Subject: Robot to tow and carry in warehouses, 300 a year

We sell warehouse trucks and carts through dealers. They keep asking for a low mobile robot that finds its own way, drives under a wheeled cart and tows it. Without a cart it should carry a load on a flat deck with nothing standing up from it. The rating is 1.2 t, as a towed cart or as a deck load. A deck load's centre may lie 600 mm above the deck and 150 mm ahead of or behind the middle.

Our carts leave 1,000 mm between their legs. Their coupling plate is 10 mm thick, with its underside 515 mm above the floor, and has two 42 mm holes 240 mm apart across the direction of travel. The robot may stop 10 mm off these holes. A cart's jerk can put 3 kN on one hole.

Please keep it within 1,600 mm in length, turning on the spot in a 1.7 m circle, and aim for 300 kg. We want 1.7 m/s with a deck load and 1 m/s with a cart, a stop within 1.6 m in either case, and two hours of laden driving on a charge. The drives should total 2 kW. Our docks charge at 48 V and 30 A, through two sprung contacts 45 mm apart, one above the other, centred 228 mm above the floor.

Floors are dry, at 5 to 40 °C, with joints and door sills up to 10 mm high. People walk there, so EN ISO 3691-4 applies.

Dealers repair on site with hand tools. Covers and battery must come off with the robot standing on the floor.

We cut, fold and weld steel ourselves. Factory cost should stay under 12,000 euros, and tooling for the whole robot under 25,000 euros, which rules out large press or mould tools.

**Design reasoning**

**What the loads ask for**

Robot and load come to about 1,540 kg, whether the load is on the deck or in a cart. With 2% rolling resistance and 0.3 m/s² of acceleration, the pull is 1,540 × (0.196 + 0.3) = 764 N. Grip is the hard part: a towing robot has an empty deck, and so little weight on its driven tyres. The coupling plate fixes the height. I set the deck's surface at 505 mm, 10 mm under the plate.

**Turning in 1.7 m**

Two driven wheels steer by their difference in speed. At mid-length they turn the robot about its own centre. The farthest points are the bumper's ends, 722 mm forward and 255 mm aside, so the circle is 1.53 m. With the driven axle at the rear castors, 522 mm behind the middle, the same points would sweep 2.54 m. Four swivel castors carry the corners. Each has twin wheels, which roll round each other as the castor swivels.

**Keeping weight on the driven tyres**

Six wheels on a rigid frame would let a driven tyre hang over a hollow. Driven wheels on springs alone also lose. The laden brakes need 1.9 kN of grip, or 3.2 kN on the tyres at a friction of 0.6, and springs that strong would nearly lift the empty robot off its castors.

So each driven wheel shares a rocker with the front castor on its side. The pivot is 300 mm ahead of the wheel and 222 mm behind the castor, so the wheel takes 222/522 = 43% of the pivot's load, whatever that load is. A coil spring 150 mm behind the pivot adds 790 × 150/522 = 227 N a wheel. I estimate 4.6 kN on the two tyres laden and 1.7 kN empty. Empty, that grips about 1.0 kN against the 764 N needed; without the springs the two would be about equal.

The rocker swings 3° each way, 16 mm at the wheel. Its arm is 20 mm S355 plate, with a turned boss on a ground 25 mm pin of C45. In a curve a laden tyre can push sideways with 1.4 kN, 300 mm behind the pivot. That is 420 N m, or 3.3 kN on each of two lugs 127 mm apart. The lugs are therefore welded between two webs as a box.

**Drive and brakes**

Each 48 V, 1 kW servo motor gives 3.18 N m. Through a 20:1 wheel gearbox at 90% that is 57 N m, against 764/2 × 0.125 = 48 N m needed. At 3,000 rpm the 250 mm wheel runs at 1.96 m/s. The gearbox's own taper roller bearings carry the wheel. At twice the rated torque the wheels, 736 mm apart, turn the robot with 670 N m. I estimate 455 N m to swivel four laden castors from rest.

The 6 N m motor brakes hold 960 N at each tyre. With rolling drag that gives 1.44 m/s².

**Finding the cart's holes**

Lifting the cart would need a 1.2 t lift, which the cost aim rules out. Two 40 mm pins, 240 mm apart, rise from the deck instead and make the cart turn with the robot. Each nose narrows to 20 mm, so it enters a 42 mm hole up to 11 mm aside.

A pin fixed to its actuator would jam under the plate if it missed. Here a 500 N actuator lifts the pin through a spring, and the pin waits under the plate until the robot creeps into line. I estimate that the two noses push sideways with 310 N, against 1,200 × 9.81 × 0.02 = 235 N to roll a laden cart. Once home, the straight part of the pin reaches 2 mm above the plate, so the pull can't cam it down. A sensor watches each pin itself, not the actuator.

**A shell of flat plates**

At 300 a year, with a cutting and welding shop and little money for tools, the chassis is laser-cut steel with tabs and slots that place the plates. Two 5 mm spines stand between a 4 mm base plate and a 4 mm belt plate. Over the motors only 84 mm of each spine is left. With the whole load on the middle posts, 5.9 kN a side in a span of 822 mm from pivot to rear castor, those strips alone would see about 190 MPa, so the belt plate is welded on as their top flange. With 100 mm of its width they see about 110 MPa, and S235 yields at 235. Chassis and deck frame are still to be proof-loaded with 1.2 t.

Six posts carry a frame of 60 × 30 tube with a 12 mm plate across its middle for the tow pins, and on it a 6 mm deck plate with a rubber mat. The plate alone weighs 54 kg, so each further millimetre would add 9 kg, while the frame's tubes weigh 12 kg together.

Side and end panels are folded 2 mm aluminium. The rounded ends of shoulder and rim are vacuum-formed ABS, whose moulds are cheap; their upright walls lean 3° to leave the mould. The small camera bezel is the only injection-moulded cover.

**Seeing, stopping and power**

Two safety lidars at opposite corners look out through a recessed waist, and a bought navigation computer finds the way from their scans. Stop buttons and contact edges sit at both ends. Through a two-channel safety controller they cut the drives' torque, apply the brakes and open two contactors in series.

A 50 Ah battery holds 2.4 kWh. Copper strips at the front meet the dock's contacts; a third contactor and a diode keep them dead away from it. Drives and converters sit on an aluminium plate that passes their heat to the base plate.

Most power cables follow the left spine, and most signal cables the right spine and a slotted duct. Motor cables arch with slack for the rockers, and the leads of lidars and rim caps have loops, so these parts can be drawn out still connected.

**Assembly and dealer service**

The chassis is welded from the base up, and the pivot lugs are reamed in line. Rockers go in from below, then gearbox and motor from outside, and the wheel last. Tow units, power plate and battery follow. The control tray is wired from above before the deck goes on. The deck drops over the two tow guides and is screwed from below.

In service the side and end panels come off with the deck in place. The battery slides out at the rear after its plug and clamp. It weighs 28 kg, so it needs a table or a second person.

**Check against the brief**

The model that follows doesn't yet have the changes named below, and it can't be released without the low safety lidars and the heavier castors.

- Size: met. 1,444 mm over the bumpers, of 1,600 allowed, and 904 mm over the side panels' screw heads, which leaves 48 mm to the cart's legs on each side. The deck is flat, at 505 mm.
- Turning circle: met, 1.53 m.
- Mass: missed. My estimate is 338 kg, of which the chassis is 124 kg and the deck with its mat 58 kg. A lighter robot would also grip less when towing, so I ask you: will 338 kg do, plus what the heavier castors and low lidars add?
- Load 150 mm ahead, in a full stop: met. About the pivots its weight gives 1.77 kN m against 1.65 kN m from its inertia. The rockers' springs take off 2 × 790 × 0.15 = 0.24 kN m, but chassis and deck, 182 kg about 300 mm behind the pivots, add 0.5 kN m.
- Load 150 mm behind: missed in one case. The frame stands on two pivots and two rear castors, so a twisted floor can put the whole rear load on one castor, about 770 kg on a rating of 550 kg. Centred, it is about 545 kg at rest, but pulling away adds about 40 kg. It needs heavier castors, whose room to swivel must still be checked.
- Towing 1.2 t: 764 N of pull against about 1.0 kN of grip by estimate; to be tested.
- Finding its own way: lidars and computer are on board; to be tested with their software.
- Speed: met, 1.96 m/s laden against 1.7. With a pin up I limit it to 1.2 m/s, against 1 asked, because grip limits braking.
- Stop: 1.3 m laden and about 1 m towing, before the brakes' delay; to be tested. At 1.96 m/s, 1.6 m leaves 0.14 s for that delay. If it is longer, the safety controller's speed limit must come down towards 1.7 m/s, where the brakes need 1.0 m.
- Two hours: 302 N of rolling drag at 1.96 m/s takes 592 W. At 75% efficiency, with 130 W for the electronics, 2.4 kWh lasts 2.6 hours by estimate; to be tested.
- 10 mm sills: missed when starting against one. The rockers have the travel. From rest, two laden front castors need about 3.3 kN to climb, more than the drives give, so sills must be taken at a run; to be tested. A robot stopped against a sill first backs off 300 mm, a move in its control program, and at 0.3 m/s² then meets the sill at about 0.4 m/s; the test must show whether that carries it over, and also a laden cart, whose wheels have only the robot's grip of about 1.0 kN to pull them up.
- Coupling 10 mm off: the nose reaches 11 mm; the side push is to be tested.
- 3 kN on one pin: 34 mm from the upper bush's middle it gives about 22 MPa in the pin, and at most 3 × 28 = 84 MPa at the end of its slot; C45 yields above 300. Guide, beam and posts are to be proof-loaded.
- 48 V, 2 kW and dock contacts: met. The 48 V motors give 2 × 1 kW. The strips lie 2 to 42 mm above and below the 228 mm line, so contacts 22.5 mm off it land on them, and the 30 A pass a 40 A fuse.
- 5 to 40 °C: to be tested with the drives at full load.
- EN ISO 3691-4: missed as it stands. The scan lies more than 330 mm above the floor and passes over a person lying there. Only the contact edges, 510 mm wide, would meet them. It needs a safety lidar at each end, and one on each side for turns on the spot, all low enough to see that person, as a much lower speed would miss your 1.7 m/s. Their room behind the panels and their cost have to be worked out.
- Service on the floor: met for covers and battery.
- Cost and tooling: not costed; both have to be worked out against your 12,000 and 25,000 euros before release. Flat welded plates, vacuum-formed ends, bought drives and pins instead of a lift serve them.

design.py (build123d, millimetres) builds the pieces and their assembly, and ends with product, the parts list, where each made piece names the folder of its shop programs. Its other words: bodies: what moves as one, the first standing still; joins: how the copies of a body hold; joints: a tree, each at 0 in the pose drawn; stops: copies that meet at the end of a range; couples: gears, screws, belts and cables; rolls: how it runs on the floor; springs: their two ends; cables: drawn only; order: each copy with the way it comes from, and how far; show: about six seconds of the product at work; along: threaded on before the wire is fixed; carries: the load of its use; yearly: how many are made in a year; spec: the ratings, loads, sizes and flows of such a product; drives: what moves each axis; tools: tool points with their payload. Part 1 of 4:

FILE: design.py
"""Warehouse towing robot for 1.2 t: two sprung rockers, each with a drive wheel and a front castor, two rear castors and two tow pins. Front is -x, left is -y."""
import functools
import itertools
import math

from build123d import *


# ---------------------------------------------------------------- skin
LENGTH, WIDTH, CORNER_R = 1380, 900, 175
END, SIDE = LENGTH / 2, WIDTH / 2
SEAM_X, SEAM_Y, GAP = 488, 256, 1  # joints between the covers
SKIN, SHELL, SHELL_R = 2, 3, 6  # sheet covers, formed covers, and the blend of their creases
SHELL_PLAY = 0.1  # between two formed walls, whose free sides come out thick
DRAFT = 3  # of the formed waist and rim
LEAN = math.tan(math.radians(DRAFT))
SKIRT_Z, SILL_Z, SKIRT_TOP = 45, 115, 280
SHOULDER, SHELF_Z = 20, 301
WAIST_IN, WAIST_R = 80, 140
SOFFIT_Z, RIM_Z, RIM_TOP, RIM_CHAMFER = 402, 420, 496, 8
RIM_GAP = 1.5  # the rim hangs from the deck and stays clear of the soffit when the deck is laden
RIM_CREASE = RIM_TOP - RIM_CHAMFER
RIM_LEAN, WAIST_LEAN = (RIM_CREASE - RIM_Z) * LEAN, (SOFFIT_Z - SHELF_Z) * LEAN
DECK_IN, DECK_T, MAT_T = 13, 6, 3
DECK_TOP = RIM_TOP + DECK_T
FLANGE, FLANGE_HOLE, TOP_FLANGE = 28, 17, 68  # return flanges of the covers, their screws from the outer face, and the end panels' top flange
PANEL_SCREW_IN = 21
BUTTON_Y, BUTTON_Z, BUTTON_HOLE = 165, 452, 22.5  # for 22 mm operators to IEC 60947-5-1
RECESS_TOP, RECESS_TOP_W, RECESS_FOOT_W, RECESS_DEEP, RECESS_R = 447, 134, 192, 18, 8
SLIT_W, SLIT_H, CAMERA_Z = 108, 12, 428
BEZEL_W, BEZEL_LAP, BEZEL_WALL, BEZEL_DRAFT, PANE_T = 208, 8, 2, 1.5, 2
SENSOR_D, SENSOR_PITCH = 18, 80
CHARGE_W, CHARGE_H, CHARGE_T, CHARGE_Z = 230, 90, 18, 228
STRIP_T, STRIP_RIM, STRIP_RIB, STRIP_PLAY = 5, 3, 4, 0.3
STUD_Y, STUD_Z, CHARGE_BOSS_D, CHARGE_TONGUE, CHARGE_SUNK = 74, 28, 22, 12, 7
CHARGE_SCREWS = {5: (92, 10), 3: (108, 6.5)}  # by thread: how far to each side, and the counterbore
CHARGE_X = -END - GAP
BUMPER_L, BUMPER_H, BUMPER_OUT, BUMPER_Z = 510, 30, 32, 66
RAIL_H, RAIL_OUT, RAIL_WEB, RAIL_LIP, RAIL_MOUTH = 28, 9, 3.5, 2, 14
BUMPER_SCREWS, BUMPER_LEAD_Y, GROMMET_HOLE, GROMMET_D, RAIL_HOLE = (-185, 0, 185), -160, 12, 15, 17
VENT_L, VENT_W, VENT_PITCH, VENT_Z, KNOB_HOLE, SERVICE_HOLE = 70, 5, 14, 200, 56, 40  # rear panel
LIDAR_OFF, LIDAR_L, LIDAR_W, LIDAR_D = 182, 72, 88, 70  # its axis lies on the diagonal of the waist's corner
LIDAR_Z, LIDAR_NECK_Z, LIDAR_TOP, LIDAR_TURN = 307, 322, 398, 225
LIDAR_PITCH, LIDAR_BRACKET_T, STANDOFF_HOLE = (40, 50), 4, 11
LIDAR_PLUG_D, LIDAR_PLUG_L, LIDAR_PLUG_Y, LIDAR_PLUG_Z, LIDAR_WAY = 15, 45, 12, 319, 18  # two M12 plugs at its back, which pass through the waist's wall
LIDAR_FOOT_HOLES = [(-26, 56), (12, 56), (-6, 86)]
LIDAR_FOOT = [(-36, 44), (36, 44), (20, 76), (-2, 102), (-36, 68)]
LIDAR_XY = (-END + WAIST_IN + WAIST_R - LIDAR_OFF * math.cos(math.radians(45)), -SIDE + WAIST_IN + WAIST_R - LIDAR_OFF * math.sin(math.radians(45)))
SHELF_SCREWS, SHELF_SPACER = [(-635, -32), (-635, 32)], (4.3, 8, 20)

# ---------------------------------------------------------------- chassis
BASE_Z, BASE_T, BELT_Z, BELT_T, WEB_T, PLATE_IN = SKIRT_Z + SKIN + GAP, 4, 274, 4, 5, 5
FLOOR, BELT_TOP = BASE_Z + BASE_T, BELT_Z + BELT_T
WEB_H, MID_Z = BELT_Z - FLOOR, (BELT_Z + FLOOR) / 2
PANEL_SCREWS_Z = (BUMPER_Z, 2 * MID_Z - BUMPER_Z)
SPINE_Y, SPINE_X, BULKHEAD_X = 200, (-667, 590), 410
SPINE_IN, SPINE_OUT = SPINE_Y - WEB_T / 2, SPINE_Y + WEB_T / 2
BULKHEAD_L = SIDE - FLANGE - 2 - SPINE_OUT  # it stops short of the covers' flanges and lets a driver past
TAB_L, TAB_H, TAB_PLAY, SPINE_TABS = 40, 3.5, 0.5, (-630, -300, 250, 555)
INNER_TAB_Y, RIB_TAB_Y, OUTER_TAB_Y = 242, 280, 380  # of the plates that stand across the sides
MOTOR_WINDOW, SPINE_WINDOW = (-65, 50, 190), (275, 385, 88, 183)  # from x, to x, top; from x, to x, from z, to z
ROCKER_BAY_X, ROCKER_BAY_Y, WELL_SHIFT = (-450, 125), 287, 14  # the base plate is open under each rocker
NOTCH_W, BOSS_NOTCH_Y, GEAR_NOTCH_Y = 56, 266, 230  # for its boss and spring on their way in, and for its gearbox in a dip
BAY_Y, BAY_X, END_BAY, SIDE_BAYS_X, SIDE_BAY_Y, BAY_R, TIE_W = 165, 400, (495, 610), ((-245, -170), (100, 390)), (220, 400), 15, 80
ANGLE, ANGLE_T, CORNER_SCREW_PITCH = 30, 4, 176
POST, POST_WALL, POST_X = 50, 3, 450
TUBE_W, TUBE_H, TUBE_WALL, DECK_RAIL_Y, DECK_RAIL_L = 30, 60, 2.5, 340, 1190  # the deck's frame
DECK_BEAM_X, BEAM_L, BEAM_W, BEAM_T, TOW_BEAM_W = POST_X - (POST + TUBE_W) / 2, 2 * DECK_RAIL_Y - TUBE_W, 60, 12, 110
BEAM_Z, HEAD_HOLE, VENT_HOLE = RIM_TOP - BEAM_T, 13, 7
# The holes for the deck's screws are drilled after welding, in a jig that sits in the tow beam's two bores, which also place the deck.
# The ways for their heads, in the rails' undersides and the belt plate, are cut before and take the weldment's 3 of scatter.
DECK_SCREW_X, DECK_SCREW_HOLE, DECK_HEAD_WAY, DECK_DRIVER_WAY = 370, 7, 18, 30
FRAME_WINDOW_X, FRAME_WINDOW_Y, CAMERA_PLAY = -608, 368, 6  # the rim cap is open over the frame
BAR_T, BAR_W, CROSS_RAIL_W, CROSS_RAIL_L = 6, 30, 40, 620
RAIL_TOP, CROSS_RAIL_X = SOFFIT_Z - SHELL, POST_X + POST / 2 + CROSS_RAIL_W / 2
CAP_SCREW_X, CAP_SCREWS = 502, (-290, -110, 110, 290)
SILL_JOINT, END_SCREWS, RELIEF_Y = (-400, -135, 135, 400), (PANEL_SCREW_IN - SEAM_Y, SEAM_Y - PANEL_SCREW_IN), 135
RIM_SCREWS, RIM_SCREW_IN, RIM_FLANGE, RIM_RETURN, DRIVER_HOLE = (-420, -140, 140, 420), 32, 45, 90, 11
RIM_CAP_SCREWS = [(-510, -400), (-640, -250), (-640, 250), (-510, 400)]
CAMERA, CAMERA_PITCH, CAMERA_BACK, CAMERA_HANGERS = (26, 124, 29), 95, -640, [(-620, -40), (-620, 40)]
BACKING_W, BACKING_T, BACKING_R, BACKING_Z, BACKING_SCREW_X, BACKING_PITCH = 80, 3, 10, 430, -640, 50  # the buttons' brackets
CLIPS_X, CLIP_Z, CLIP_LOOP = (-230, 200, 480), 208, 44
# A catch is a wedge that takes any edge from 2.5 to 10.6 high. Each mm of scatter in stock, paint and warp shifts the held piece by 1.7, which its slots take up.
CATCH_L, CATCH_H, CATCH_GRIP, CATCH_WEDGE, CATCH_ROOT, CATCH_LIP, CATCH_TAB, CATCH_Y, SCREW_SLIDE = 20, 22, 6, 30, 6, 8, 12, 100, 5
SERVICE_X, SERVICE_Y, SERVICE_W = 662, 190, 64  # the plates that carry the rear controls, each side of the battery's way out

# ---------------------------------------------------------------- running gear
WHEEL_D, WHEEL_W, WHEEL_Y = 250, 80, 368
AXLE_Z = WHEEL_D / 2
TREAD, HUB_RIM, HUB_DISC, HUB_DRAFT = 15, 9, 12, 2
CASTOR_X, CASTOR_Y, CASTOR_D, CASTOR_TRAIL = 522, 316, 125, 35
CASTOR_H, CASTOR_PLATE, CASTOR_HOLES, CASTOR_WELL_R = 165, (140, 110, 6), (105, 80), 104
CASTOR_W, CASTOR_LEG, CASTOR_HUB, CASTOR_PLAY = 25, 10, 17, 0.2  # twin wheels roll round each other, and swivel with half the scrub of one wide wheel
CASTOR_RACE, CASTOR_RACE_H, CASTOR_AXLE = 84, 12, 20
PAD_T, PAD_X, PAD_Y = 15, 596, 376
PAD_TOP = CASTOR_H + PAD_T
# the rear castors stay down in an emergency stop with 1200 kg, 600 over the deck, up to 210 ahead of the middle (355 at rest).
# A spring on each rocker presses the drive wheel down for towing: the tyres carry 1.7 kN empty and 4.6 kN laden.
PIVOT_X, PIVOT_Z, PIVOT_D, PIVOT_PLAY, ROCKER_SWING = -300, 150, 25, 0.04, 3  # 16 each way at the drive wheel
ARM_Y, ARM_T, ARM_TOP, ARM_TAIL, ARM_SEAT, TENON_H = 305, 20, 205, 90, 150, 10
# The arm's neck is 65 deep over the castor's pad, and its underside runs on straight past the pad's welds before it turns down: 50 MPa of range over a 10 mm sill, laden.
NECK_TOP, NECK_X, NECK_R, ARM_THROAT_X, ARM_KNEE = 245, (-525, -480, -410, -355), 30, -415, (-365, 115)
BOSS_Y, BOSS_D, BOSS_L, BUSH_OD, BUSH_L, BUSH_FLANGE, BUSH_WALL, BOSS_PLAY = 273, 45, 112, 28, 21.5, 35, 1.5, 1
LUG, LUG_T, LUG_LEAD, LUG_TOP = 70, 10, 1, BELT_Z - 10  # the lugs end just under the belt plate's beads
LUGS_Y = (BOSS_Y - BUSH_WALL - BOSS_PLAY - LUG_T / 2, BOSS_Y + BOSS_L + BUSH_WALL + BOSS_PLAY + LUG_T / 2)
PIVOT_WEBS_X = [PIVOT_X - (LUG + WEB_T) / 2, PIVOT_X + (LUG + WEB_T) / 2]
PIVOT_WEB_END, ARM_PLAY = 405, 10
KEEPER, KEEPER_PITCH, KEEPER_UP, KEEPER_BITE = (48, 24, 5), 28, 21, 4
KEEPER_Y, PIN_Y, PIN_L = LUGS_Y[1] + LUG_T / 2, 256, 154
BUFFER_D, BUFFER_H, BUFFER_STUD, SEAT_L, RIB_FOOT, RIB_KNEE_Y, NOSE_RIB_LEG = 30, 20, 20, 50, 40, 278, (8, 60, 120)  # the leg's width, and from z to z
BUFFERS_X = NOSE_X, TAIL_X = -555, 75
SEATS_Z = NOSE_SEAT_Z, TAIL_SEAT_Z = [PIVOT_Z + round((abs(x - PIVOT_X) + BUFFER_D / 2) * math.sin(math.radians(ROCKER_SWING)) + (ARM_TOP + BUFFER_H - PIVOT_Z) * math.cos(math.radians(ROCKER_SWING)), 1) for x in BUFFERS_X]
COIL_X, COIL_OD, COIL_WIRE, COIL_TURNS, COIL_FREE, COIL_L = -150, 42, 6, 5, 78, 64  # the rocker's spring: 790 N level, 350 to 1240 N over the swing
COIL_SEAT_D, COIL_SEAT_T, COIL_SPIGOT_D, COIL_SPIGOT_L, COIL_NOTCH_X = 44, 8, 29, 10, (-250, -185, -115, -78)
COIL_TOP = TAIL_SEAT_Z + BAR_T - COIL_SEAT_T
COIL_Z = COIL_TOP - COIL_L
# Wheel gearbox, measured outward from the arm's outer face
GEAR_Y, SPIGOT_D, GEAR_FLANGE, GEAR_FLANGE_T, GEAR_PITCH, NOSE_D, NOSE_L = ARM_Y + ARM_T / 2, 120, 140, 12, 108, 100, 60
GEARBOX, GEARBOX_L, RATIO = 110, 110, 20
OUTPUT_D, OUTPUT_FLANGE_D, OUTPUT_THREAD_L, WHEEL_PILOT_D, PILOT_L, WHEEL_PCD = 60, 90, 16, 40, 7, 70
HUB_FROM, HUB_TO = WHEEL_Y - GEAR_Y - WHEEL_W / 2, WHEEL_Y - GEAR_Y + WHEEL_W / 2
WHEEL_SEAT = HUB_TO - HUB_DISC
MOTOR, MOTOR_L, MOTOR_PCD, MOTOR_SPIGOT, MOTOR_SHAFT, MOTOR_FLANGE_T = 80, 170, 90, 70, 19, 10
MOTOR_Y, MOTOR_SOCKETS, MOTOR_SOCKET_OUT = GEAR_Y - GEARBOX_L, {"motor": 45, "brake": 80, "encoder": 115, "safety encoder": 150}, 57
MOTOR_RPM, MOTOR_NM, GEAR_YIELD = 3000, 3.18, 0.9

# ---------------------------------------------------------------- tow pins
TOW_Y, TOW_D, TOW_PLAY, TOW_STROKE, TOW_L, TOW_SOCKET, TOW_FLOOR_R, TOW_NOSE, TOW_HOLE = 120, 40, 0.05, 50, 138, (28, 118), 1, (20, 28), 41
TOW_GIVE = TOW_STROKE  # a raised pin can be pressed flush; the cart's coupling plate, 10 thick, rides 10 over the deck
CROSS_PIN_D, CROSS_PIN_L, TOW_SLOT_W, COLLAR_D, COLLAR_H, COLLAR_PLAY = 6, 35, 6.4, 27.5, 16, 0.2
SPRING_OD, SPRING_WIRE, SPRING_COILS, SPRING_FREE = 27, 2.8, 12, 122  # 81 N as fitted, 125 N as the nose ends its work, 228 N under a cart's plate, 265 N pressed flush
GUIDE_D, GUIDE_BORE, GUIDE_L, GUIDE_SEAT_L, GUIDE_FLANGE_D, GUIDE_PCD, TOW_BUSH_L = 60, 44, 102, 74, 98, 78, 30
PROBE_D, PROBE_PITCH, PROBE_L, PROBE_GAP, PROBE_SHORT, PROBE_FLAT, PROBE_NUT = 12, 1, 45, 1, 4, 28, (17, 4)  # the pin's tail clears its sensor in the last 4 of the stroke
ACTUATOR_Z, ACTUATOR_RET, ACTUATOR_ROD, ACTUATOR_OFF = 222, 155, 20, 38
BRIDGE_W, BRIDGE_T, BRIDGE_Z = 50, 8, 192  # welded along its top and sides: the motors swing under it
EAR_LEG, EAR_T, EAR_W, EAR_FOOT_HOLE, EAR_SCREW_AT = 35, 4, 28, 8, 23
BRIDGE_TOP = BRIDGE_Z + BRIDGE_T

# ---------------------------------------------------------------- electrics
BATTERY, BATTERY_X, BATTERY_RAIL, BATTERY_RAIL_T, BATTERY_TOE = (440, 300, 190), 350, 25, 3, (14, 250, 3)
BATTERY_Z, BATTERY_BACK = FLOOR + BATTERY_RAIL_T, BATTERY_X + BATTERY[0] / 2
BATTERY_PLUG, BATTERY_PLUG_AT, PLUG_NOSE, PLUG_LEAD_OUT = (50, 60, 52), (-90, 190), (36, 46, 15), 42  # at y and z on the battery's back
PLUG_LEADS = {"plus": 18, "minus": 0, "data": -18}
CLAMP_T, CLAMP_L, CLAMP_W, CLAMP_LIP, CLAMP_SCREW_X, CLAMP_SCREW_Y, CLAMP_SCREW_Z, CLAMP_HOLE = 3, 55, 220, 48, 35, 95, 32, 8
ISOLATOR, ISOLATOR_PITCH, KNOB_D, SWITCH_Z = (60, 60, 44), 46, 34, 125  # the isolator is on the left, the brake release on the right
SOCKET_D, SOCKET_DEEP, SOCKET_FLANGE, SOCKET_PITCH_CIRCLE, SOCKET_POLE, SOCKET_Z = 28, 30, (42, 4), 45, 6, 205  # the charging socket, over the brake release
EAR, EAR_H = 12, 3  # fixing flanges of the bought cases
POWER_PLATE, POWER_X, POWER_SCREWS = (495, 370, 6), -372, [(-595, -40), (-595, 40)]
POWER_TOP = FLOOR + POWER_PLATE[2]
DRIVE, DRIVES_AT = (160, 90, 50), [(-225, -120), (-225, 120)]
DRIVE_PORTS = {"plus": (-58, -15), "minus": (-58, 15), "bus": (0, 0), "safe torque off": (0, -28), "motor": (55, 0), "encoder": (30, 28)}
CHOPPER, CHOPPER_AT, CHOPPER_PORTS = (100, 70, 45), (-182, 0), {"plus": (-30, -15), "minus": (-30, 15)}
CONTACTOR_D, CONTACTOR_H, CONTACTOR_PITCH, CONTACTOR_STUD, CONTACTORS_AT = 52, 62, 68, 14, [(-440, -25), (-355, -25), (-545, -25)]
FUSE, FUSE_STUD, FUSES_AT = (90, 24, 30), 30, [(340, 238), (225, 238), (225, 150)]  # main fuse, charge fuse and diode, at x and z on the outside of the left spine
FUSE_BLOCK, FUSE_BLOCK_AT, FUSE_BLOCK_STUD, FUSE_WAYS = (90, 30, 30), (-372, -104), (-32, 0), [(0, -8), (24, -8)]
RELEASE_PACK, RELEASE_PACK_AT = (150, 56, 34), (300, 290)
BUS_BAR, BUS_BARS_AT, BUS_STUDS = (150, 24, 24), [(-520, -158), (-520, -104)], (55, 33, 11, -11, -33, -55)
CONVERTER, CONVERTERS_AT = (120, 76, 36), [(-400, 110), (-535, 110)]
CONVERTER_PORTS = {"plus": (-30, -20), "minus": (-10, -20), "out": (35, 15), "second out": (35, -15)}
PRECHARGE, PRECHARGE_AT, PRECHARGE_PORTS = (80, 44, 30), (-278, 0), {"in": (-25, -10), "out": (-25, 10), "coil": (20, 0)}
PORT_H = 12
FLOOR_CAMERA, FLOOR_CAMERA_AT, FLOOR_CAMERA_HOLE = (40, 40, 30), (-92, 0), 26
IMU, IMU_AT, ANTENNA, ANTENNAS_AT = (36, 36, 18), (0, 0), (44, 44, 14), [(-535, 265), (535, -265)]
TRAY, TRAY_X, TRAY_SCREWS = (340, 590, 6), -240, [(x, y) for x in (-378, -100) for y in (-284, 284)]
TRAY_TOP = BELT_TOP + TRAY[2]
COMPUTER, COMPUTER_AT, ROUTER, ROUTER_AT = (200, 150, 55), (-300, -185), (100, 80, 45), (-130, -220)
SAFETY, SAFETY_AT, SPEAKER, SPEAKER_AT = (204, 100, 60), (-306, 210), (70, 50, 35), (330, -290)
SOCKET_PITCH, SOCKET_ROWS, SOCKET_OUT = 20, (16, 34), 12
DUCT, DUCT_WALL, DUCT_SLOT, DUCT_SCREWS = (320, 80, 55), 2, 13, (-120, 120)
BOARD, BOARD_AT, BOARD_LIFT = (130, 110, 1.6), (-136, 205), 10
BOARD_HOLES = [(x, y) for x in (-59, 0, 59) for y in (-49, 49)]
BOARD_ROWS = {37: {"supply": -44, "charge contactor": -28, "safety controller": -2, "left actuator": 24, "right actuator": 44}, -12: {"pin sensors": 53},
              -37: {"left drive": -52, "right drive": -40, "battery": -27, "power button": -12, "computer": 4, "service": 20, "left sensor": 36, "right sensor": 50}}
BOARD_PLUGS = {use: (x, y) for y, row in BOARD_ROWS.items() for use, x in row.items()}
BOARD_Z = TRAY_TOP + BOARD_LIFT

CLEAR = {3: 3.4, 4: 4.5, 5: 5.5, 6: 6.6, 8: 9, 10: 11}  # ISO 273 clearance holes
CLINCH = {4: (7.9, 5.4), 5: (8.7, 6.4)}  # body, shank
HEX_KEY = {3: 2.5, 4: 3, 5: 4, 6: 5, 8: 6, 10: 8}
UP = (Align.CENTER, Align.CENTER, Align.MIN)
DOWN = (Align.CENTER, Align.CENTER, Align.MAX)
BOTH = (-1, 1)


# ---------------------------------------------------------------- patterns and common features
def corners(x, y):
    return [(a * x, b * y) for a in BOTH for b in BOTH]


def ring(diameter, count, start=0):
    return [(diameter / 2 * math.cos(math.radians(start + 360 * k / count)), diameter / 2 * math.sin(math.radians(start + 360 * k / count))) for k in range(count)]


def shifted(points, origin, turn=0):
    c, s = math.cos(math.radians(turn)), math.sin(math.radians(turn))
    return [(origin[0] + c * x - s * y, origin[1] + s * x + c * y) for x, y in points]


def both_ends(points):
    return [*points, *[(-x, -y) for x, y in points]]


def ear_holes(size, origin=(0, 0)):
    """Fixing holes of a bought case: four, or two on a small one."""
    y = (size[1] + EAR) / 2
    return shifted(corners(size[0] / 2 - 8, y) if size[0] >= 100 and size[1] > 30 else [(0, -y), (0, y)], origin)


def contactor_holes(origin=(0, 0)):
    return shifted([(0, s * CONTACTOR_PITCH / 2) for s in BOTH], origin)


def socket_columns(count):
    return [(k - (count - 1) / 2) * SOCKET_PITCH for k in range(count)]


def holes(points, diameter):
    with Locations(*points):
        Hole(diameter / 2)


def sunk_holes(points, thread, top):
    """Countersinks for ISO 10642 heads in the face at z = top."""
    with Locations(*[(x, y, top) for x, y in points]):
        CounterSinkHole(CLEAR[thread] / 2, 1.12 * thread, counter_sink_angle=90)


def window(x0, x1, y0, y1, radius=0):
    with Locations(((x0 + x1) / 2, (y0 + y1) / 2)):
        if radius:
            RectangleRounded(abs(x1 - x0), abs(y1 - y0), radius, mode=Mode.SUBTRACT)
        else:
            Rectangle(abs(x1 - x0), abs(y1 - y0), mode=Mode.SUBTRACT)


def block(x0, x1, y0, y1, z0, z1, mode=Mode.ADD):
    with Locations(((x0 + x1) / 2, (y0 + y1) / 2, (z0 + z1) / 2)):
        Box(abs(x1 - x0), abs(y1 - y0), abs(z1 - z0), mode=mode)


def rod(diameter, z0, z1, at=(0, 0), mode=Mode.ADD):
    with Locations((*at, (z0 + z1) / 2)):
        Cylinder(diameter / 2, abs(z1 - z0), mode=mode)


def cross_hole(point, axis, diameter, depth=20):
    with Locations(Plane(point, z_dir=axis)):
        Cylinder(diameter / 2, depth, mode=Mode.SUBTRACT)


def plan(inset, radius=None):
    RectangleRounded(LENGTH - 2 * inset, WIDTH - 2 * inset, radius or CORNER_R - inset)


def half_section(points):
    """The half section of a round piece, from (diameter, z) corners."""
    with BuildSketch(Plane.XZ) as half:
        Polygon(*[(d / 2, z) for d, z in points], align=None)
    return half.sketch


def folded(points, plane, thickness=SKIN):
    """The section of a folded sheet. The points run along one face with the metal on their left; a third number is the inner radius."""
    face = [Vector(*p[:2]) for p in points]
    ways = [(b - a).normalized() for a, b in zip(face, face[1:])]
    left = [Vector(-w.Y, w.X) for w in ways]
    back = [face[0] + left[0] * thickness, *[p + (a + b) * (thickness / (1 + a.dot(b))) for p, a, b in zip(face[1:], left, left[1:])], face[-1] + left[-1] * thickness]
    with BuildSketch(plane) as section:
        Polygon(*face, *back[::-1], align=None)
        for k in range(1, len(points) - 1):
            radius = points[k][2] if len(points[k]) > 2 else thickness
            outer, inner = (face[k], back[k]) if ways[k - 1].cross(ways[k]).Z > 0 else (back[k], face[k])
            fillet(section.vertices().sort_by_distance(inner)[0], radius)
            fillet(section.vertices().sort_by_distance(outer)[0], radius + thickness)
    return section.sketch


def web_slots(across):
    """Slots that take the tabs of the spines, and those of the plates that stand across the sides at (x, y)."""
    with Locations(*[(x, s * SPINE_Y) for x in SPINE_TABS for s in BOTH]):
        Rectangle(TAB_L + TAB_PLAY, WEB_T + TAB_PLAY, mode=Mode.SUBTRACT)
    with Locations(*[(x, s * y) for x, y in across for s in BOTH]):
        Rectangle(WEB_T + TAB_PLAY, TAB_L + TAB_PLAY, mode=Mode.SUBTRACT)


def tab(y, z):
    """On the upper or lower edge of a plate that is drawn in y and z."""
    with Locations((y, z)):
        Rectangle(TAB_L, 2 * TAB_H)


CLAMP_HOLES = [(BATTERY_BACK + CLAMP_SCREW_X, s * CLAMP_SCREW_Y) for s in BOTH]
LIDAR_HOLES = both_ends(shifted(LIDAR_FOOT_HOLES, LIDAR_XY, LIDAR_TURN))
ANTENNA_HOLES = [p for at in ANTENNAS_AT for p in ear_holes(ANTENNA, at)]
DECK_HOLES, TOW_PINS = corners(DECK_SCREW_X, DECK_RAIL_Y), [(0, s * TOW_Y) for s in BOTH]
RIM_HOLES = [(x, s * (SIDE - RIM_SCREW_IN)) for s in BOTH for x in RIM_SCREWS]
BACKING_HOLES = [(BACKING_SCREW_X, a * BUTTON_Y + b * BACKING_PITCH / 2) for a in BOTH for b in BOTH]
EAR_HOLES = [(x, y + s * (ACTUATOR_ROD / 2 + EAR_SCREW_AT)) for x, y in TOW_PINS for s in BOTH]
CATCHES = [(x, s * CATCH_Y, way) for x, way in ((POWER_X + POWER_PLATE[0] / 2, -1), (BATTERY_X - BATTERY[0] / 2 - BATTERY_TOE[0], 1)) for s in BOTH]  # the edge that it holds, and the way it opens
FLOOR_HOLES = ear_holes(FLOOR_CAMERA, FLOOR_CAMERA_AT) + ear_holes(SPEAKER, SPEAKER_AT) + ear_holes(RELEASE_PACK, RELEASE_PACK_AT)
FUSE_HOLES = [p for x, z in FUSES_AT for p in ear_holes(FUSE, (x, z - MID_Z))]
BUS_HOLES = [p for at in BUS_BARS_AT for p in ear_holes(BUS_BAR, at)]
POWER_HOLES = [*[p for at in DRIVES_AT for p in ear_holes(DRIVE, at)], *[p for at in CONTACTORS_AT for p in contactor_holes(at)],
               *[p for at in CONVERTERS_AT for p in ear_holes(CONVERTER, at)], *ear_holes(CHOPPER, CHOPPER_AT), *ear_holes(FUSE_BLOCK, FUSE_BLOCK_AT), *BUS_HOLES, *ear_holes(PRECHARGE, PRECHARGE_AT)]
TRAY_HOLES = [*ear_holes(COMPUTER, COMPUTER_AT), *ear_holes(ROUTER, ROUTER_AT), *ear_holes(SAFETY, SAFETY_AT)]
DUCT_HOLES = [(TRAY_X + x, 0) for x in DUCT_SCREWS]
HUB_SCREWS, MOTOR_SCREWS, GUIDE_SCREWS, WHEEL_SCREWS = corners(GEAR_PITCH / 2, GEAR_PITCH / 2), ring(MOTOR_PCD, 4, 45), ring(GUIDE_PCD, 4, 45), ring(WHEEL_PCD, 6)
GUIDE_HOLES = [p for at in TOW_PINS for p in shifted(GUIDE_SCREWS, at)]
CASTOR_SCREWS, ISOLATOR_SCREWS = corners(CASTOR_HOLES[0] / 2, CASTOR_HOLES[1] / 2), corners(ISOLATOR_PITCH / 2, ISOLATOR_PITCH / 2)
SERVICE_TAB, SOCKET_SCREWS, PLUG_SCREWS = (SERVICE_X + WEB_T / 2, SERVICE_Y), ring(SOCKET_PITCH_CIRCLE, 4, 45), ear_holes(BATTERY_PLUG, (BATTERY_PLUG_AT[0], BATTERY_PLUG_AT[1] - BATTERY_Z))
CHARGE_HOLES = {size: [(s * y, 0) for s in BOTH] for size, (y, _) in CHARGE_SCREWS.items()}
STUDS, LIDAR_SCREWS = corners(STUD_Y, STUD_Z), corners(LIDAR_PITCH[0] / 2, LIDAR_PITCH[1] / 2)


# ---------------------------------------------------------------- chassis weldment
def make_base_plate():
    with BuildPart() as plate:
        with BuildSketch() as outline:
            plan(PLATE_IN)
            for s in BOTH:
                with Locations((CASTOR_X, s * CASTOR_Y)):
                    Circle(CASTOR_WELL_R, mode=Mode.SUBTRACT)
                with Locations((-CASTOR_X, s * CASTOR_Y)):
                    SlotCenterToCenter(WELL_SHIFT, 2 * CASTOR_WELL_R, mode=Mode.SUBTRACT)
                window(*ROCKER_BAY_X, s * ROCKER_BAY_Y, s * (SIDE + BAY_R), BAY_R)
                for x, y in ((PIVOT_X, BOSS_NOTCH_Y), (COIL_X, BOSS_NOTCH_Y), (0, GEAR_NOTCH_Y)):
                    window(x - NOTCH_W / 2, x + NOTCH_W / 2, s * y, s * SIDE, 5)
            fillet(outline.vertices().filter_by_position(Axis.X, ROCKER_BAY_X[0] - 1, CASTOR_WELL_R + WELL_SHIFT - CASTOR_X), 5)  # where the bay breaks into the well
            web_slots([SERVICE_TAB, (BULKHEAD_X, OUTER_TAB_Y), *[(x, INNER_TAB_Y) for x in PIVOT_WEBS_X]])
            with Locations(*[(x - way * (CATCH_ROOT + CATCH_L / 2), y) for x, y, way in CATCHES]):
                Rectangle(CATCH_TAB + TAB_PLAY, WEB_T + TAB_PLAY, mode=Mode.SUBTRACT)
            with Locations(SPEAKER_AT):
                with GridLocations(12, 0, 5, 1):
                    SlotOverall(36, 6, rotation=90, mode=Mode.SUBTRACT)
        extrude(amount=BASE_T)
        holes([FLOOR_CAMERA_AT], FLOOR_CAMERA_HOLE)
        holes(FLOOR_HOLES, 4)
        holes(POWER_SCREWS + CLAMP_HOLES, 5)
    return plate.part


def make_spine():
    with BuildPart() as spine:
        with BuildSketch():
            with Locations((sum(SPINE_X) / 2, 0)):
                Rectangle(SPINE_X[1] - SPINE_X[0], WEB_H)
            with Locations(*[(x, 0) for x in SPINE_TABS]):
                Rectangle(TAB_L, WEB_H + 2 * TAB_H)
            window(*MOTOR_WINDOW[:2], -WEB_H, MOTOR_WINDOW[2] - MID_Z, BAY_R)
            window(*SPINE_WINDOW[:2], *[z - MID_Z for z in SPINE_WINDOW[2:]], BAY_R)
        extrude(amount=WEB_T / 2, both=True)
        holes([(x, CLIP_Z - MID_Z) for x in CLIPS_X], 5)
        holes(FUSE_HOLES, 4)
    return spine.part


def make_bulkhead():
    """Drawn in y and z, like the other plates across the sides."""
    with BuildPart() as bulkhead:
        with BuildSketch():
            with Locations((SPINE_OUT, FLOOR)):
                Rectangle(BULKHEAD_L, WEB_H, align=Align.MIN)
            tab(OUTER_TAB_Y, FLOOR)
            tab(OUTER_TAB_Y, BELT_Z)
            window(SPINE_OUT + 50, SPINE_OUT + BULKHEAD_L - 50, PAD_TOP + 25, BELT_Z - 25, BAY_R)
            with Locations((CASTOR_Y, PAD_TOP - PAD_T / 2)):
                Rectangle(TAB_L + TAB_PLAY, PAD_T + TAB_PLAY, mode=Mode.SUBTRACT)
        extrude(amount=WEB_T / 2, both=True)
    return bulkhead.part


def make_castor_pad():
    """For a rear castor; its origin is the swivel axis, and its tab goes into the bulkhead."""
    x0, y0 = BULKHEAD_X + WEB_T / 2 - CASTOR_X, SPINE_OUT - CASTOR_Y
    with BuildPart() as pad:
        with BuildSketch() as outline:
            with Locations((x0, y0)):
                Rectangle(PAD_X - CASTOR_X - x0, PAD_Y - CASTOR_Y - y0, align=Align.MIN)
            fillet(outline.vertices().sort_by_distance((LENGTH, WIDTH))[0], BAY_R)
            chamfer(outline.vertices().sort_by_distance((x0, y0))[0], 12)  # clears the bead in the corner
            with Locations((x0, 0)):
                Rectangle(2 * TAB_H, TAB_L)
        extrude(amount=PAD_T / 2, both=True)
        holes(CASTOR_SCREWS, 10)
    return pad.part


def make_pivot_web():
    """Two of them carry a rocker's lugs between them; the arm swings in the notch."""
    with BuildPart() as web:
        with BuildSketch() as outline:
            knee_y, low = ARM_Y - ARM_T / 2 - ARM_PLAY, PIVOT_Z - LUG / 2
            Polygon((SPINE_OUT, FLOOR), (knee_y, FLOOR), (knee_y, low), (PIVOT_WEB_END, low), (PIVOT_WEB_END, BELT_Z), (SPINE_OUT, BELT_Z), align=None)
            fillet(outline.vertices().sort_by_distance((PIVOT_WEB_END, low))[0], 5)
            window(knee_y, GEAR_Y + ARM_PLAY, 0, ARM_TOP + ARM_PLAY, ARM_PLAY)
            tab(INNER_TAB_Y, FLOOR)
            tab(OUTER_TAB_Y, BELT_Z)
            with Locations(*[(y, PIVOT_Z) for y in LUGS_Y]):
                Rectangle(LUG_T + TAB_PLAY, TAB_L + TAB_PLAY, mode=Mode.SUBTRACT)
        extrude(amount=WEB_T / 2, both=True)
    return web.part


KEEPER_SCREWS = [(s * KEEPER_PITCH / 2, KEEPER_UP) for s in BOTH]


def make_pivot_lug():
    """Welded to both webs over its whole height, it closes them to a box against the tyre's side force. Its origin is the rocker's pivot, and z points out of the robot."""
    with BuildPart() as lug:
        with BuildSketch():
            with Locations((0, -LUG / 2)):
                Rectangle(LUG, LUG_TOP - PIVOT_Z + LUG / 2, align=(Align.CENTER, Align.MIN))
            Rectangle(LUG + 2 * TAB_H, TAB_L)
        extrude(amount=LUG_T / 2, both=True)
        with Locations((0, 0, LUG_T / 2)):
            CounterSinkHole(PIVOT_D / 2, PIVOT_D / 2 + LUG_LEAD, counter_sink_angle=90)
        holes(KEEPER_SCREWS, 6)
    return lug.part


def rib_outline(leg, seat_z):
    """It stands against a spine and reaches over the rocker's arm; leg is its lower edge, from the spine outward."""
    end, low = ARM_Y + BAR_W / 2, seat_z + BAR_T
    with BuildSketch() as outline:
        Polygon(*leg, (RIB_KNEE_Y, low), (end, low), (end, BELT_Z), (SPINE_OUT, BELT_Z), align=None)
        tab(RIB_TAB_Y, BELT_Z)
    return outline.sketch


def make_buffer_rib():
    """Over a rocker's spring, and over its rear buffer."""
    with BuildPart() as rib:
        extrude(rib_outline([(SPINE_OUT, FLOOR), (SPINE_OUT + RIB_FOOT, FLOOR)], TAIL_SEAT_Z), amount=WEB_T / 2, both=True)
    return rib.part


def make_nose_rib():
    """Over a rocker's front buffer; its narrow leg lets the castor swivel."""
    width, foot, knee = NOSE_RIB_LEG
    with BuildPart() as rib:
        extrude(rib_outline([(SPINE_OUT, foot), (SPINE_OUT + width, foot), (SPINE_OUT + width, knee)], NOSE_SEAT_Z), amount=WEB_T / 2, both=True)
    return rib.part


def make_buffer_seat():
    with BuildPart() as seat:
        Box(SEAT_L, BAR_W, BAR_T, align=UP)
    return seat.part


def make_catch():
    """A wedge on the base plate that opens toward +x: the battery's foot or the power plate is pushed in until it is tight, and draws out freely."""
    slope, back = math.tan(math.radians(CATCH_WEDGE)), -CATCH_ROOT - CATCH_L
    with BuildPart() as catch:
        with BuildSketch() as outline:
            Polygon((back, 0), (-CATCH_ROOT, 0), *[(x, CATCH_GRIP + x * slope) for x in (-CATCH_ROOT, CATCH_LIP)], (CATCH_LIP, CATCH_H), (back, CATCH_H), align=None)
            fillet(outline.vertices().group_by(Axis.Y)[-1], 3)
            with Locations((back + CATCH_L / 2, 0)):
                Rectangle(CATCH_TAB, 2 * TAB_H)
        extrude(amount=WEB_T / 2, both=True)
    return catch.part


def service_outline():
    """Drawn in y and z about its own middle line; it props the belt plate behind a spine's end."""
    with BuildSketch() as outline:
        with Locations((0, MID_Z)):
            Rectangle(SERVICE_W, WEB_H)
        tab(0, FLOOR)
        tab(0, BELT_Z)
    return outline.sketch


def make_isolator_plate():
    with BuildPart() as plate:
        extrude(service_outline(), amount=WEB_T)
        holes([(0, SWITCH_Z)], KNOB_D + 2)
        holes(shifted(ISOLATOR_SCREWS, (0, SWITCH_Z)), CLEAR[4])
    return plate.part


def make_socket_plate():
    """For the charging socket and the brake release."""
    with BuildPart() as plate:
        extrude(service_outline(), amount=WEB_T)
        holes([(0, SWITCH_Z)], BUTTON_HOLE)
        holes([(0, SOCKET_Z)], SOCKET_D + 1)
        holes(shifted(SOCKET_SCREWS, (0, SOCKET_Z)), 4)
    return plate.part


def angle_section(leg, wall):
    with BuildSketch() as section:
        Polygon((0, 0), (leg, 0), (leg, wall), (wall, wall), (wall, leg), (0, leg), align=None)
    return section.sketch


def make_upright():
    """The leg along x carries a panel, the leg along y a corner cover; it fits either way up."""
    with BuildPart() as upright:
        extrude(angle_section(ANGLE, ANGLE_T), amount=WEB_H / 2, both=True)
        for s in BOTH:
            cross_hole((0, FLANGE_HOLE - SKIN, s * CORNER_SCREW_PITCH / 2), (1, 0, 0), CLEAR[5])
        for z in PANEL_SCREWS_Z:
            cross_hole((PANEL_SCREW_IN, 0, z - MID_Z), (0, 1, 0), 4)
    return upright.part


def make_belt_plate():
    with BuildPart() as plate:
        with BuildSketch():
            plan(PLATE_IN)
            for a in BOTH:
                window(a * BAY_X, PIVOT_X + a * TIE_W / 2, -BAY_Y, BAY_Y, BAY_R)  # the strip between them ties the two pivots together
                window(a * END_BAY[0], a * END_BAY[1], -BAY_Y, BAY_Y, BAY_R)
                for bay in SIDE_BAYS_X:
                    window(*bay, a * SIDE_BAY_Y[0], a * SIDE_BAY_Y[1], BAY_R)
            web_slots([SERVICE_TAB, *[(x, OUTER_TAB_Y) for x in (BULKHEAD_X, *PIVOT_WEBS_X)], *[(x, RIB_TAB_Y) for x in (*BUFFERS_X, COIL_X)]])
        extrude(amount=BELT_T)
        holes([(x, s * SPINE_Y + s * 12) for x in (-POST_X, 0, POST_X) for s in BOTH], VENT_HOLE)  # vents of the posts
        holes(DECK_HOLES[:2], DECK_DRIVER_WAY)  # the deck's rear screws stand over the side bays
        holes(both_ends(SHELF_SCREWS) + ANTENNA_HOLES + TRAY_SCREWS + LIDAR_HOLES, 4)
    return plate.part


def make_post():
    with BuildPart() as post:
        with BuildSketch():
            RectangleRounded(POST, POST, 2 * POST_WALL)
            RectangleRounded(POST - 2 * POST_WALL, POST - 2 * POST_WALL, POST_WALL, mode=Mode.SUBTRACT)
        extrude(amount=BEAM_Z - BELT_TOP)
    return post.part


def frame_tube(length):
    """It lies along x, on edge, under z = 0."""
    with BuildPart() as tube:
        with BuildSketch(Plane.YZ):
            with Locations((0, -TUBE_H / 2)):
                RectangleRounded(TUBE_W, TUBE_H, 2 * TUBE_WALL)
                RectangleRounded(TUBE_W - 2 * TUBE_WALL, TUBE_H - 2 * TUBE_WALL, TUBE_WALL, mode=Mode.SUBTRACT)
        extrude(amount=length / 2, both=True)
    return tube.part


def make_deck_beam():
    with BuildPart() as beam:
        add(frame_tube(BEAM_L))
        rod(VENT_HOLE, -TUBE_H, -TUBE_H / 2, mode=Mode.SUBTRACT)
    return beam.part


def make_deck_rail():
    """The deck's screws and their driver come up through the wide holes."""
    with BuildPart() as rail:
        add(frame_tube(DECK_RAIL_L))
        for s in BOTH:
            rod(DECK_SCREW_HOLE, -TUBE_H, 0, (s * DECK_SCREW_X, 0), Mode.SUBTRACT)
            rod(DECK_HEAD_WAY, -TUBE_H, -TUBE_H / 2, (s * DECK_SCREW_X, 0), Mode.SUBTRACT)
    return rail.part


def make_tow_beam():
    with BuildPart() as beam:
        with BuildSketch() as outline:
            Rectangle(BEAM_W, BEAM_L)
            with Locations(*TOW_PINS):
                Circle(TOW_BEAM_W / 2)
            fillet(outline.vertices().filter_by(lambda v: abs(abs(v.X) - BEAM_W / 2) < 0.01 and abs(v.Y) < SPINE_Y), 15)
            with Locations(*TOW_PINS):
                Circle((GUIDE_D + TAB_PLAY) / 2, mode=Mode.SUBTRACT)
            with Locations(*EAR_HOLES, *ear_holes(IMU, IMU_AT)):  # a driver reaches the screws on the bridge
                Circle(HEAD_HOLE / 2, mode=Mode.SUBTRACT)
        extrude(amount=BEAM_T)
        holes(GUIDE_HOLES, 6)
    return beam.part


def make_cross_rail():
    with BuildPart() as rail:
        Box(CROSS_RAIL_W, CROSS_RAIL_L, BAR_T, align=DOWN)
        holes([(CROSS_RAIL_X - CAP_SCREW_X, y) for y in CAP_SCREWS], 5)
    return rail.part


def make_actuator_bridge():
    with BuildPart() as bridge:
        Box(BRIDGE_W, 2 * SPINE_IN, BRIDGE_T, align=UP)
        holes(ear_holes(IMU, IMU_AT), 4)
        holes(EAR_HOLES, 6)
    return bridge.part


def make_charge_bar():
    with BuildPart() as bar:
        Box(BAR_W, 2 * SPINE_OUT, BAR_T, align=DOWN)
        for size, points in CHARGE_HOLES.items():
            holes([(0, y) for y, _ in points], size)
    return bar.part


def make_battery_rail():
    with BuildPart() as rail:
        extrude(angle_section(BATTERY_RAIL, BATTERY_RAIL_T), amount=BATTERY[0] / 2 - 5, both=True)
    return rail.part


# ---------------------------------------------------------------- rocker
BUFFER_TAP = BUFFER_STUD + 3
BUFFER_DRILL = (6.75, BUFFER_TAP + 3)

def make_rocker_arm():
    """Drawn in x and z from the wheel's axis; the gearbox bolts on either face, so it fits both sides."""
    nose, low, top = -CASTOR_X - CASTOR_PLATE[0] / 2 + 10, AXLE_Z - ARM_SEAT / 2, ARM_TOP - AXLE_Z
    belly = [(ARM_THROAT_X, PAD_TOP), ARM_KNEE, (-ARM_SEAT / 2, low), (ARM_SEAT / 2, low)]
    neck = [*zip(NECK_X, (ARM_TOP, NECK_TOP, NECK_TOP, ARM_TOP))]
    notch = [*zip(COIL_NOTCH_X, (ARM_TOP, COIL_Z - COIL_SEAT_T, COIL_Z - COIL_SEAT_T, ARM_TOP))]
    with BuildPart() as arm:
        with BuildSketch() as outline:
            Polygon(*[(x, z - AXLE_Z) for x, z in [(nose, PAD_TOP), *belly, (ARM_TAIL, ARM_TOP), *notch[::-1], *neck[::-1], (nose, ARM_TOP)]], align=None)
            for points, radius in ((belly[:2], NECK_R), (belly[2:] + neck + notch, BAY_R)):
                fillet([outline.vertices().sort_by_distance((x, z - AXLE_Z))[0] for x, z in points], radius)
            with Locations((NOSE_X, PAD_TOP - AXLE_Z)):
                Rectangle(TAB_L, 2 * TENON_H)
        extrude(amount=ARM_T / 2, both=True)
        holes([(PIVOT_X, PIVOT_Z - AXLE_Z)], BOSS_D + 0.3)
        holes([(0, 0)], SPIGOT_D)  # centres the gearbox; the motor goes in through it
        holes(HUB_SCREWS, 10)
        with Locations(*[Plane((x, top, 0), z_dir=(0, 1, 0)) for x in BUFFERS_X]):
            Hole(4, BUFFER_TAP)
            Hole(BUFFER_DRILL[0] / 2, BUFFER_DRILL[1])
    return arm.part


def make_rocker_pad():
    """For a front castor; its origin is the swivel axis, and its slot takes the arm's tenon."""
    with BuildPart() as pad:
        with BuildSketch():
            RectangleRounded(*CASTOR_PLATE[:2], 12)
            with Locations((NOSE_X + CASTOR_X, ARM_Y - CASTOR_Y)):
                Rectangle(TAB_L + TAB_PLAY, ARM_T + TAB_PLAY, mode=Mode.SUBTRACT)
        extrude(amount=PAD_T / 2, both=True)
        holes(CASTOR_SCREWS, 10)
    return pad.part


BOSS_SECTION = [(BUSH_OD + 2, 0), (BOSS_D - 2, 0), (BOSS_D, 1), (BOSS_D, BOSS_L - 1), (BOSS_D - 2, BOSS_L), (BUSH_OD + 2, BOSS_L), (BUSH_OD, BOSS_L - 1), (BUSH_OD, 1)]


def make_rocker_boss():
    with BuildPart() as boss:
        revolve(half_section(BOSS_SECTION), Axis.Z)
    return boss.part


COIL_SEAT_SECTION = [(COIL_SPIGOT_D - 6, COIL_SPIGOT_L), (COIL_SPIGOT_D, COIL_SPIGOT_L - 4), (COIL_SPIGOT_D, 0), (COIL_SEAT_D, 0), (COIL_SEAT_D, -COIL_SEAT_T)]


def make_spring_seat():
    """One is welded on the rocker's arm and one under a rib; the cone finds the spring as the rocker is jacked into place."""
    with BuildPart() as seat:
        revolve(half_section([(0, COIL_SPIGOT_L), *COIL_SEAT_SECTION, (0, -COIL_SEAT_T)]), Axis.Z)
    return seat.part


def make_rocker_spring():
    with BuildPart() as spring:
        Cylinder(COIL_OD / 2, COIL_L, align=UP)
        Hole(COIL_OD / 2 - COIL_WIRE)
    return spring.part


PIN_D, KEEPER_AT = PIVOT_D - PIVOT_PLAY, KEEPER_Y - PIN_Y


def make_pivot_pin():
    with BuildPart() as pin:
        Cylinder(PIN_D / 2, PIN_L, align=UP)
        chamfer(pin.edges().filter_by(GeomType.CIRCLE), 1)
        block(-PIVOT_D, PIVOT_D, PIVOT_D / 2 - KEEPER_BITE, PIVOT_D, KEEPER_AT - 0.2, KEEPER_AT + KEEPER[2] + 0.2, Mode.SUBTRACT)
    return pin.part


def make_keeper():
    with BuildPart() as keeper:
        with BuildSketch():
            with Locations((0, PIVOT_D / 2 - KEEPER_BITE + 0.2)):
                RectangleRounded(*KEEPER[:2], 3, align=(Align.CENTER, Align.MIN))
        extrude(amount=KEEPER[2])
        holes(KEEPER_SCREWS, CLEAR[6])
    return keeper.part


# ---------------------------------------------------------------- tow pins
GUIDE_OUTSIDE = [(GUIDE_D - 2, -GUIDE_L), (GUIDE_D, 1 - GUIDE_L), (GUIDE_D, -DECK_T), (GUIDE_FLANGE_D, -DECK_T), (GUIDE_FLANGE_D, -1.5), (GUIDE_FLANGE_D - 3, 0)]
GUIDE_INSIDE = [(GUIDE_BORE + 1.6, 0), (GUIDE_BORE, -0.8), (GUIDE_BORE, 0.8 - GUIDE_SEAT_L), (GUIDE_BORE + 1.6, -GUIDE_SEAT_L), (GUIDE_BORE + 1.6, -GUIDE_L)]
TOW_PIN_D, TOW_Z = TOW_D - TOW_PLAY, DECK_TOP + MAT_T - TOW_L
PROBE_Z, PROBE_FACE = TOW_Z + TOW_STROKE - PROBE_SHORT - DECK_TOP, TOW_D / 2 + PROBE_GAP  # in the guide


def make_tow_guide():
    """Its flange stands on the tow beam and is the dowel that locates the deck plate. Its skirt holds the pin's sensor, with a flat for the lock nut."""
    with BuildPart() as guide:
        revolve(half_section(GUIDE_OUTSIDE + GUIDE_INSIDE), Axis.Z)
        sunk_holes(GUIDE_SCREWS, 6, 0)
        block(-GUIDE_D, GUIDE_D, PROBE_FLAT, GUIDE_D, -GUIDE_L, PROBE_Z + PROBE_D, Mode.SUBTRACT)
        cross_hole((0, PROBE_FLAT, PROBE_Z), (0, 1, 0), PROBE_D)
    return guide.part


CROSS_PIN_Z = ACTUATOR_Z + ACTUATOR_RET
SPRING_Z = CROSS_PIN_Z + COLLAR_H / 2
SPRING_L = TOW_Z + TOW_SOCKET[1] - SPRING_Z
TOW_SLOT_FROM = CROSS_PIN_Z - TOW_Z + (TOW_SLOT_W - CROSS_PIN_D) / 2
TOW_SLOT_TO = TOW_SLOT_FROM + TOW_GIVE - (TOW_SLOT_W - CROSS_PIN_D)
TOW_OUTSIDE = [(TOW_PIN_D - 2, 0), (TOW_PIN_D, 1), (TOW_PIN_D, TOW_L - TOW_NOSE[1]), (TOW_NOSE[0], TOW_L)]
TOW_INSIDE = [(0, TOW_L), (0, TOW_SOCKET[1]), TOW_SOCKET, (TOW_SOCKET[0], 1), (TOW_SOCKET[0] + 2, 0)]


def make_tow_pin():
    """The actuator lifts it through a spring and draws it down by the cross pin in its slot. Under a cart it waits, pressed up.
    Its 20 degree nose finds a hole up to 10 aside: the two pins push the cart over with 310 N or more, and a laden cart rolls at 235 N."""
    with BuildPart() as pin:
        revolve(half_section(TOW_OUTSIDE + TOW_INSIDE), Axis.Z)
        fillet(pin.edges().filter_by_position(Axis.Z, TOW_SOCKET[1], TOW_SOCKET[1]).filter_by(GeomType.CIRCLE), TOW_FLOOR_R)
        with BuildSketch(Plane.YZ):
            with Locations((0, (TOW_SLOT_FROM + TOW_SLOT_TO) / 2)):
                SlotCenterToCenter(TOW_SLOT_TO - TOW_SLOT_FROM, TOW_SLOT_W, rotation=90)
        extrude(amount=TOW_D, both=True, mode=Mode.SUBTRACT)
    return pin.part


COLLAR_BORE = ACTUATOR_ROD + COLLAR_PLAY
COLLAR_OUTSIDE = [(COLLAR_D - 1, COLLAR_H / 2), (COLLAR_D, COLLAR_H / 2 - 0.5), (COLLAR_D, 0.5 - COLLAR_H / 2), (COLLAR_D - 1, -COLLAR_H / 2)]


def make_rod_collar():
    """It sits on the actuator's rod by the cross pin, carries the spring, and slides in the tow pin."""
    with BuildPart() as collar:
        revolve(half_section([(COLLAR_BORE, COLLAR_H / 2), *COLLAR_OUTSIDE, (COLLAR_BORE, -COLLAR_H / 2)]), Axis.Z)
        cross_hole((0, 0, 0), (1, 0, 0), CROSS_PIN_D, 2 * COLLAR_D)
    return collar.part


def make_pin_spring():
    with BuildPart() as spring:
        Cylinder(SPRING_OD / 2, SPRING_L, align=UP)
        Hole(SPRING_OD / 2 - SPRING_WIRE)
    return spring.part


def make_actuator_ear():
    """The wide hole in its foot lets the actuator be set in line with the pin."""
    with BuildPart() as ear:
        extrude(angle_section(EAR_LEG, EAR_T), amount=EAR_W / 2, both=True)
        cross_hole((0, ACTUATOR_Z - BRIDGE_TOP, 0), (1, 0, 0), CLEAR[6])
        cross_hole((EAR_SCREW_AT, 0, 0), (0, 1, 0), EAR_FOOT_HOLE)
    return ear.part


# ---------------------------------------------------------------- carriers of the electrics
def make_power_plate():
    """It slides in under two catches; the drives and converters shed their heat through it into the base plate"""
    with BuildPart() as plate:
        with BuildSketch():
            with Locations((POWER_X, 0)):
                RectangleRounded(*POWER_PLATE[:2], 10)
            with Locations(*POWER_SCREWS):
                SlotCenterToCenter(2 * SCREW_SLIDE, CLEAR[5], mode=Mode.SUBTRACT)
        extrude(amount=POWER_PLATE[2])
        holes(POWER_HOLES, 4)
    return plate.part


def make_control_tray():
    """Its units have their sockets toward the sides, behind the side panels"""
    with BuildPart() as tray:
        with BuildSketch():
            with Locations((TRAY_X, 0)):
                RectangleRounded(*TRAY[:2], 10)
        extrude(amount=TRAY[2])
        holes(TRAY_HOLES + DUCT_HOLES, 4)
        holes(shifted(BOARD_HOLES, BOARD_AT), 3)
        holes(TRAY_SCREWS, CLEAR[4])
    return tray.part


def make_control_board():
    with BuildPart() as board:
        Box(*BOARD, align=UP)
        holes(BOARD_HOLES, 3.2)
    return board.part


def make_battery_clamp():
    """Holds the battery in its catches; its wide holes and slots take up the scatter of rails and welds"""
    with BuildPart() as clamp:
        extrude(folded([(0, CLAMP_LIP), (0, 0, 4), (CLAMP_L, 0)], Plane.XZ, CLAMP_T), amount=CLAMP_W / 2, both=True)
        for s in BOTH:
            cross_hole((0, s * CLAMP_SCREW_Y, CLAMP_SCREW_Z), (1, 0, 0), CLAMP_HOLE)
        with BuildSketch():
            with Locations(*shifted(CLAMP_HOLES, (-BATTERY_BACK, 0))):
                SlotCenterToCenter(2 * SCREW_SLIDE, CLEAR[5])
        extrude(amount=CLAMP_T, mode=Mode.SUBTRACT)
    return clamp.part


def strip_outline(play):
    """The upper contact strip's pocket, less play."""
    x, y = CHARGE_W / 2 - STRIP_RIM - play, CHARGE_H / 2 - STRIP_RIM - play
    with BuildSketch() as outline:
        with Locations((0, STRIP_RIB / 2 + play)):
            Rectangle(2 * x, y - STRIP_RIB / 2 - play, align=(Align.CENTER, Align.MIN))
        with Locations(*CHARGE_HOLES[5]):
            Circle(CHARGE_BOSS_D / 2 + play, mode=Mode.SUBTRACT)
        with Locations(*CHARGE_HOLES[3]):
            Rectangle(CHARGE_BOSS_D, CHARGE_TONGUE + 2 * play, mode=Mode.SUBTRACT)
        fillet(outline.vertices(), 3.5 - play)
    return outline.sketch


def make_charge_insulator():
    with BuildPart() as insulator:
        with BuildSketch():
            RectangleRounded(CHARGE_W, CHARGE_H, 4)
        extrude(amount=-CHARGE_T)
        for turn in (0, 180):
            extrude(strip_outline(0).rotate(Axis.Z, turn), amount=STRIP_T, dir=(0, 0, -1), mode=Mode.SUBTRACT)
        holes(STUDS, CLEAR[6])
        for size, (_, counterbore) in CHARGE_SCREWS.items():
            with Locations(*CHARGE_HOLES[size]):
                CounterBoreHole(CLEAR[size] / 2, counterbore / 2, CHARGE_SUNK)
    return insulator.part


def make_charge_strip():
    with BuildPart() as strip:
        extrude(strip_outline(STRIP_PLAY), amount=STRIP_T, dir=(0, 0, -1))
        sunk_holes([(s * STUD_Y, STUD_Z) for s in BOTH], 6, 0)
    return strip.part


def make_lidar_bracket():
    """It lies over the shelf on three standoffs, and slides out with the lidar; its wide holes let the scan be turned true."""
    with BuildPart() as bracket:
        with BuildSketch() as outline:
            Rectangle(LIDAR_L, LIDAR_W)
            Polygon(*LIDAR_FOOT, align=None)
            fillet(outline.vertices(), 5)
        extrude(amount=LIDAR_BRACKET_T)
        holes(LIDAR_FOOT_HOLES, 4.8)
        with Locations(*[Plane((x, y, 0), z_dir=(0, 0, -1)) for x, y in LIDAR_SCREWS]):
            CounterSinkHole(CLEAR[5] / 2, 1.12 * 5, counter_sink_angle=90)
    return bracket.part


def make_camera_bracket():
    with BuildPart() as bracket:
        extrude(folded([(CAMERA_BACK + 34, RIM_TOP), (CAMERA_BACK, RIM_TOP), (CAMERA_BACK, CAMERA_Z - CAMERA[2] / 2)], Plane.XZ), amount=CAMERA[1] / 2, both=True)
        holes([(x, y, RIM_TOP) for x, y in CAMERA_HANGERS], CLEAR[5])
        cross_hole((CAMERA_BACK, 0, CAMERA_Z), (1, 0, 0), 16)
        for s in BOTH:
            cross_hole((CAMERA_BACK, s * CAMERA_PITCH / 2, CAMERA_Z), (1, 0, 0), CLEAR[4])
    return bracket.part


# ---------------------------------------------------------------- skirt; each cover is drawn at the front or on the left
CORNER_H = 2 * (SKIRT_TOP - MID_Z)


def make_corner_cover():
    """z = 0 is its middle: turned upside down it fits the other hand."""
    points = [(-END + FLANGE, -SEAM_Y), (-END, -SEAM_Y), (-END, -SIDE, CORNER_R - SKIN), (-SEAM_X, -SIDE), (-SEAM_X, -SIDE + FLANGE)]
    with BuildPart() as cover:
        extrude(folded(points, Plane.XY), amount=CORNER_H / 2, both=True)
        for s in BOTH:
            low, high, keep = s * (WEB_H / 2 - 7), s * CORNER_H, PLATE_IN - 0.5  # the flanges stop short of the base and belt plates
            block(-END + keep, -END + FLANGE, -SEAM_Y - SKIN, -SEAM_Y, low, high, Mode.SUBTRACT)
            block(-SEAM_X - SKIN, -SEAM_X, -SIDE + keep, -SIDE + FLANGE, low, high, Mode.SUBTRACT)
            cross_hole((-END + FLANGE_HOLE, -SEAM_Y, s * CORNER_SCREW_PITCH / 2), (0, 1, 0), CLINCH[5][1], 8)
            cross_hole((-SEAM_X, -SIDE + FLANGE_HOLE, s * CORNER_SCREW_PITCH / 2), (1, 0, 0), CLINCH[5][1], 8)
    return cover.part
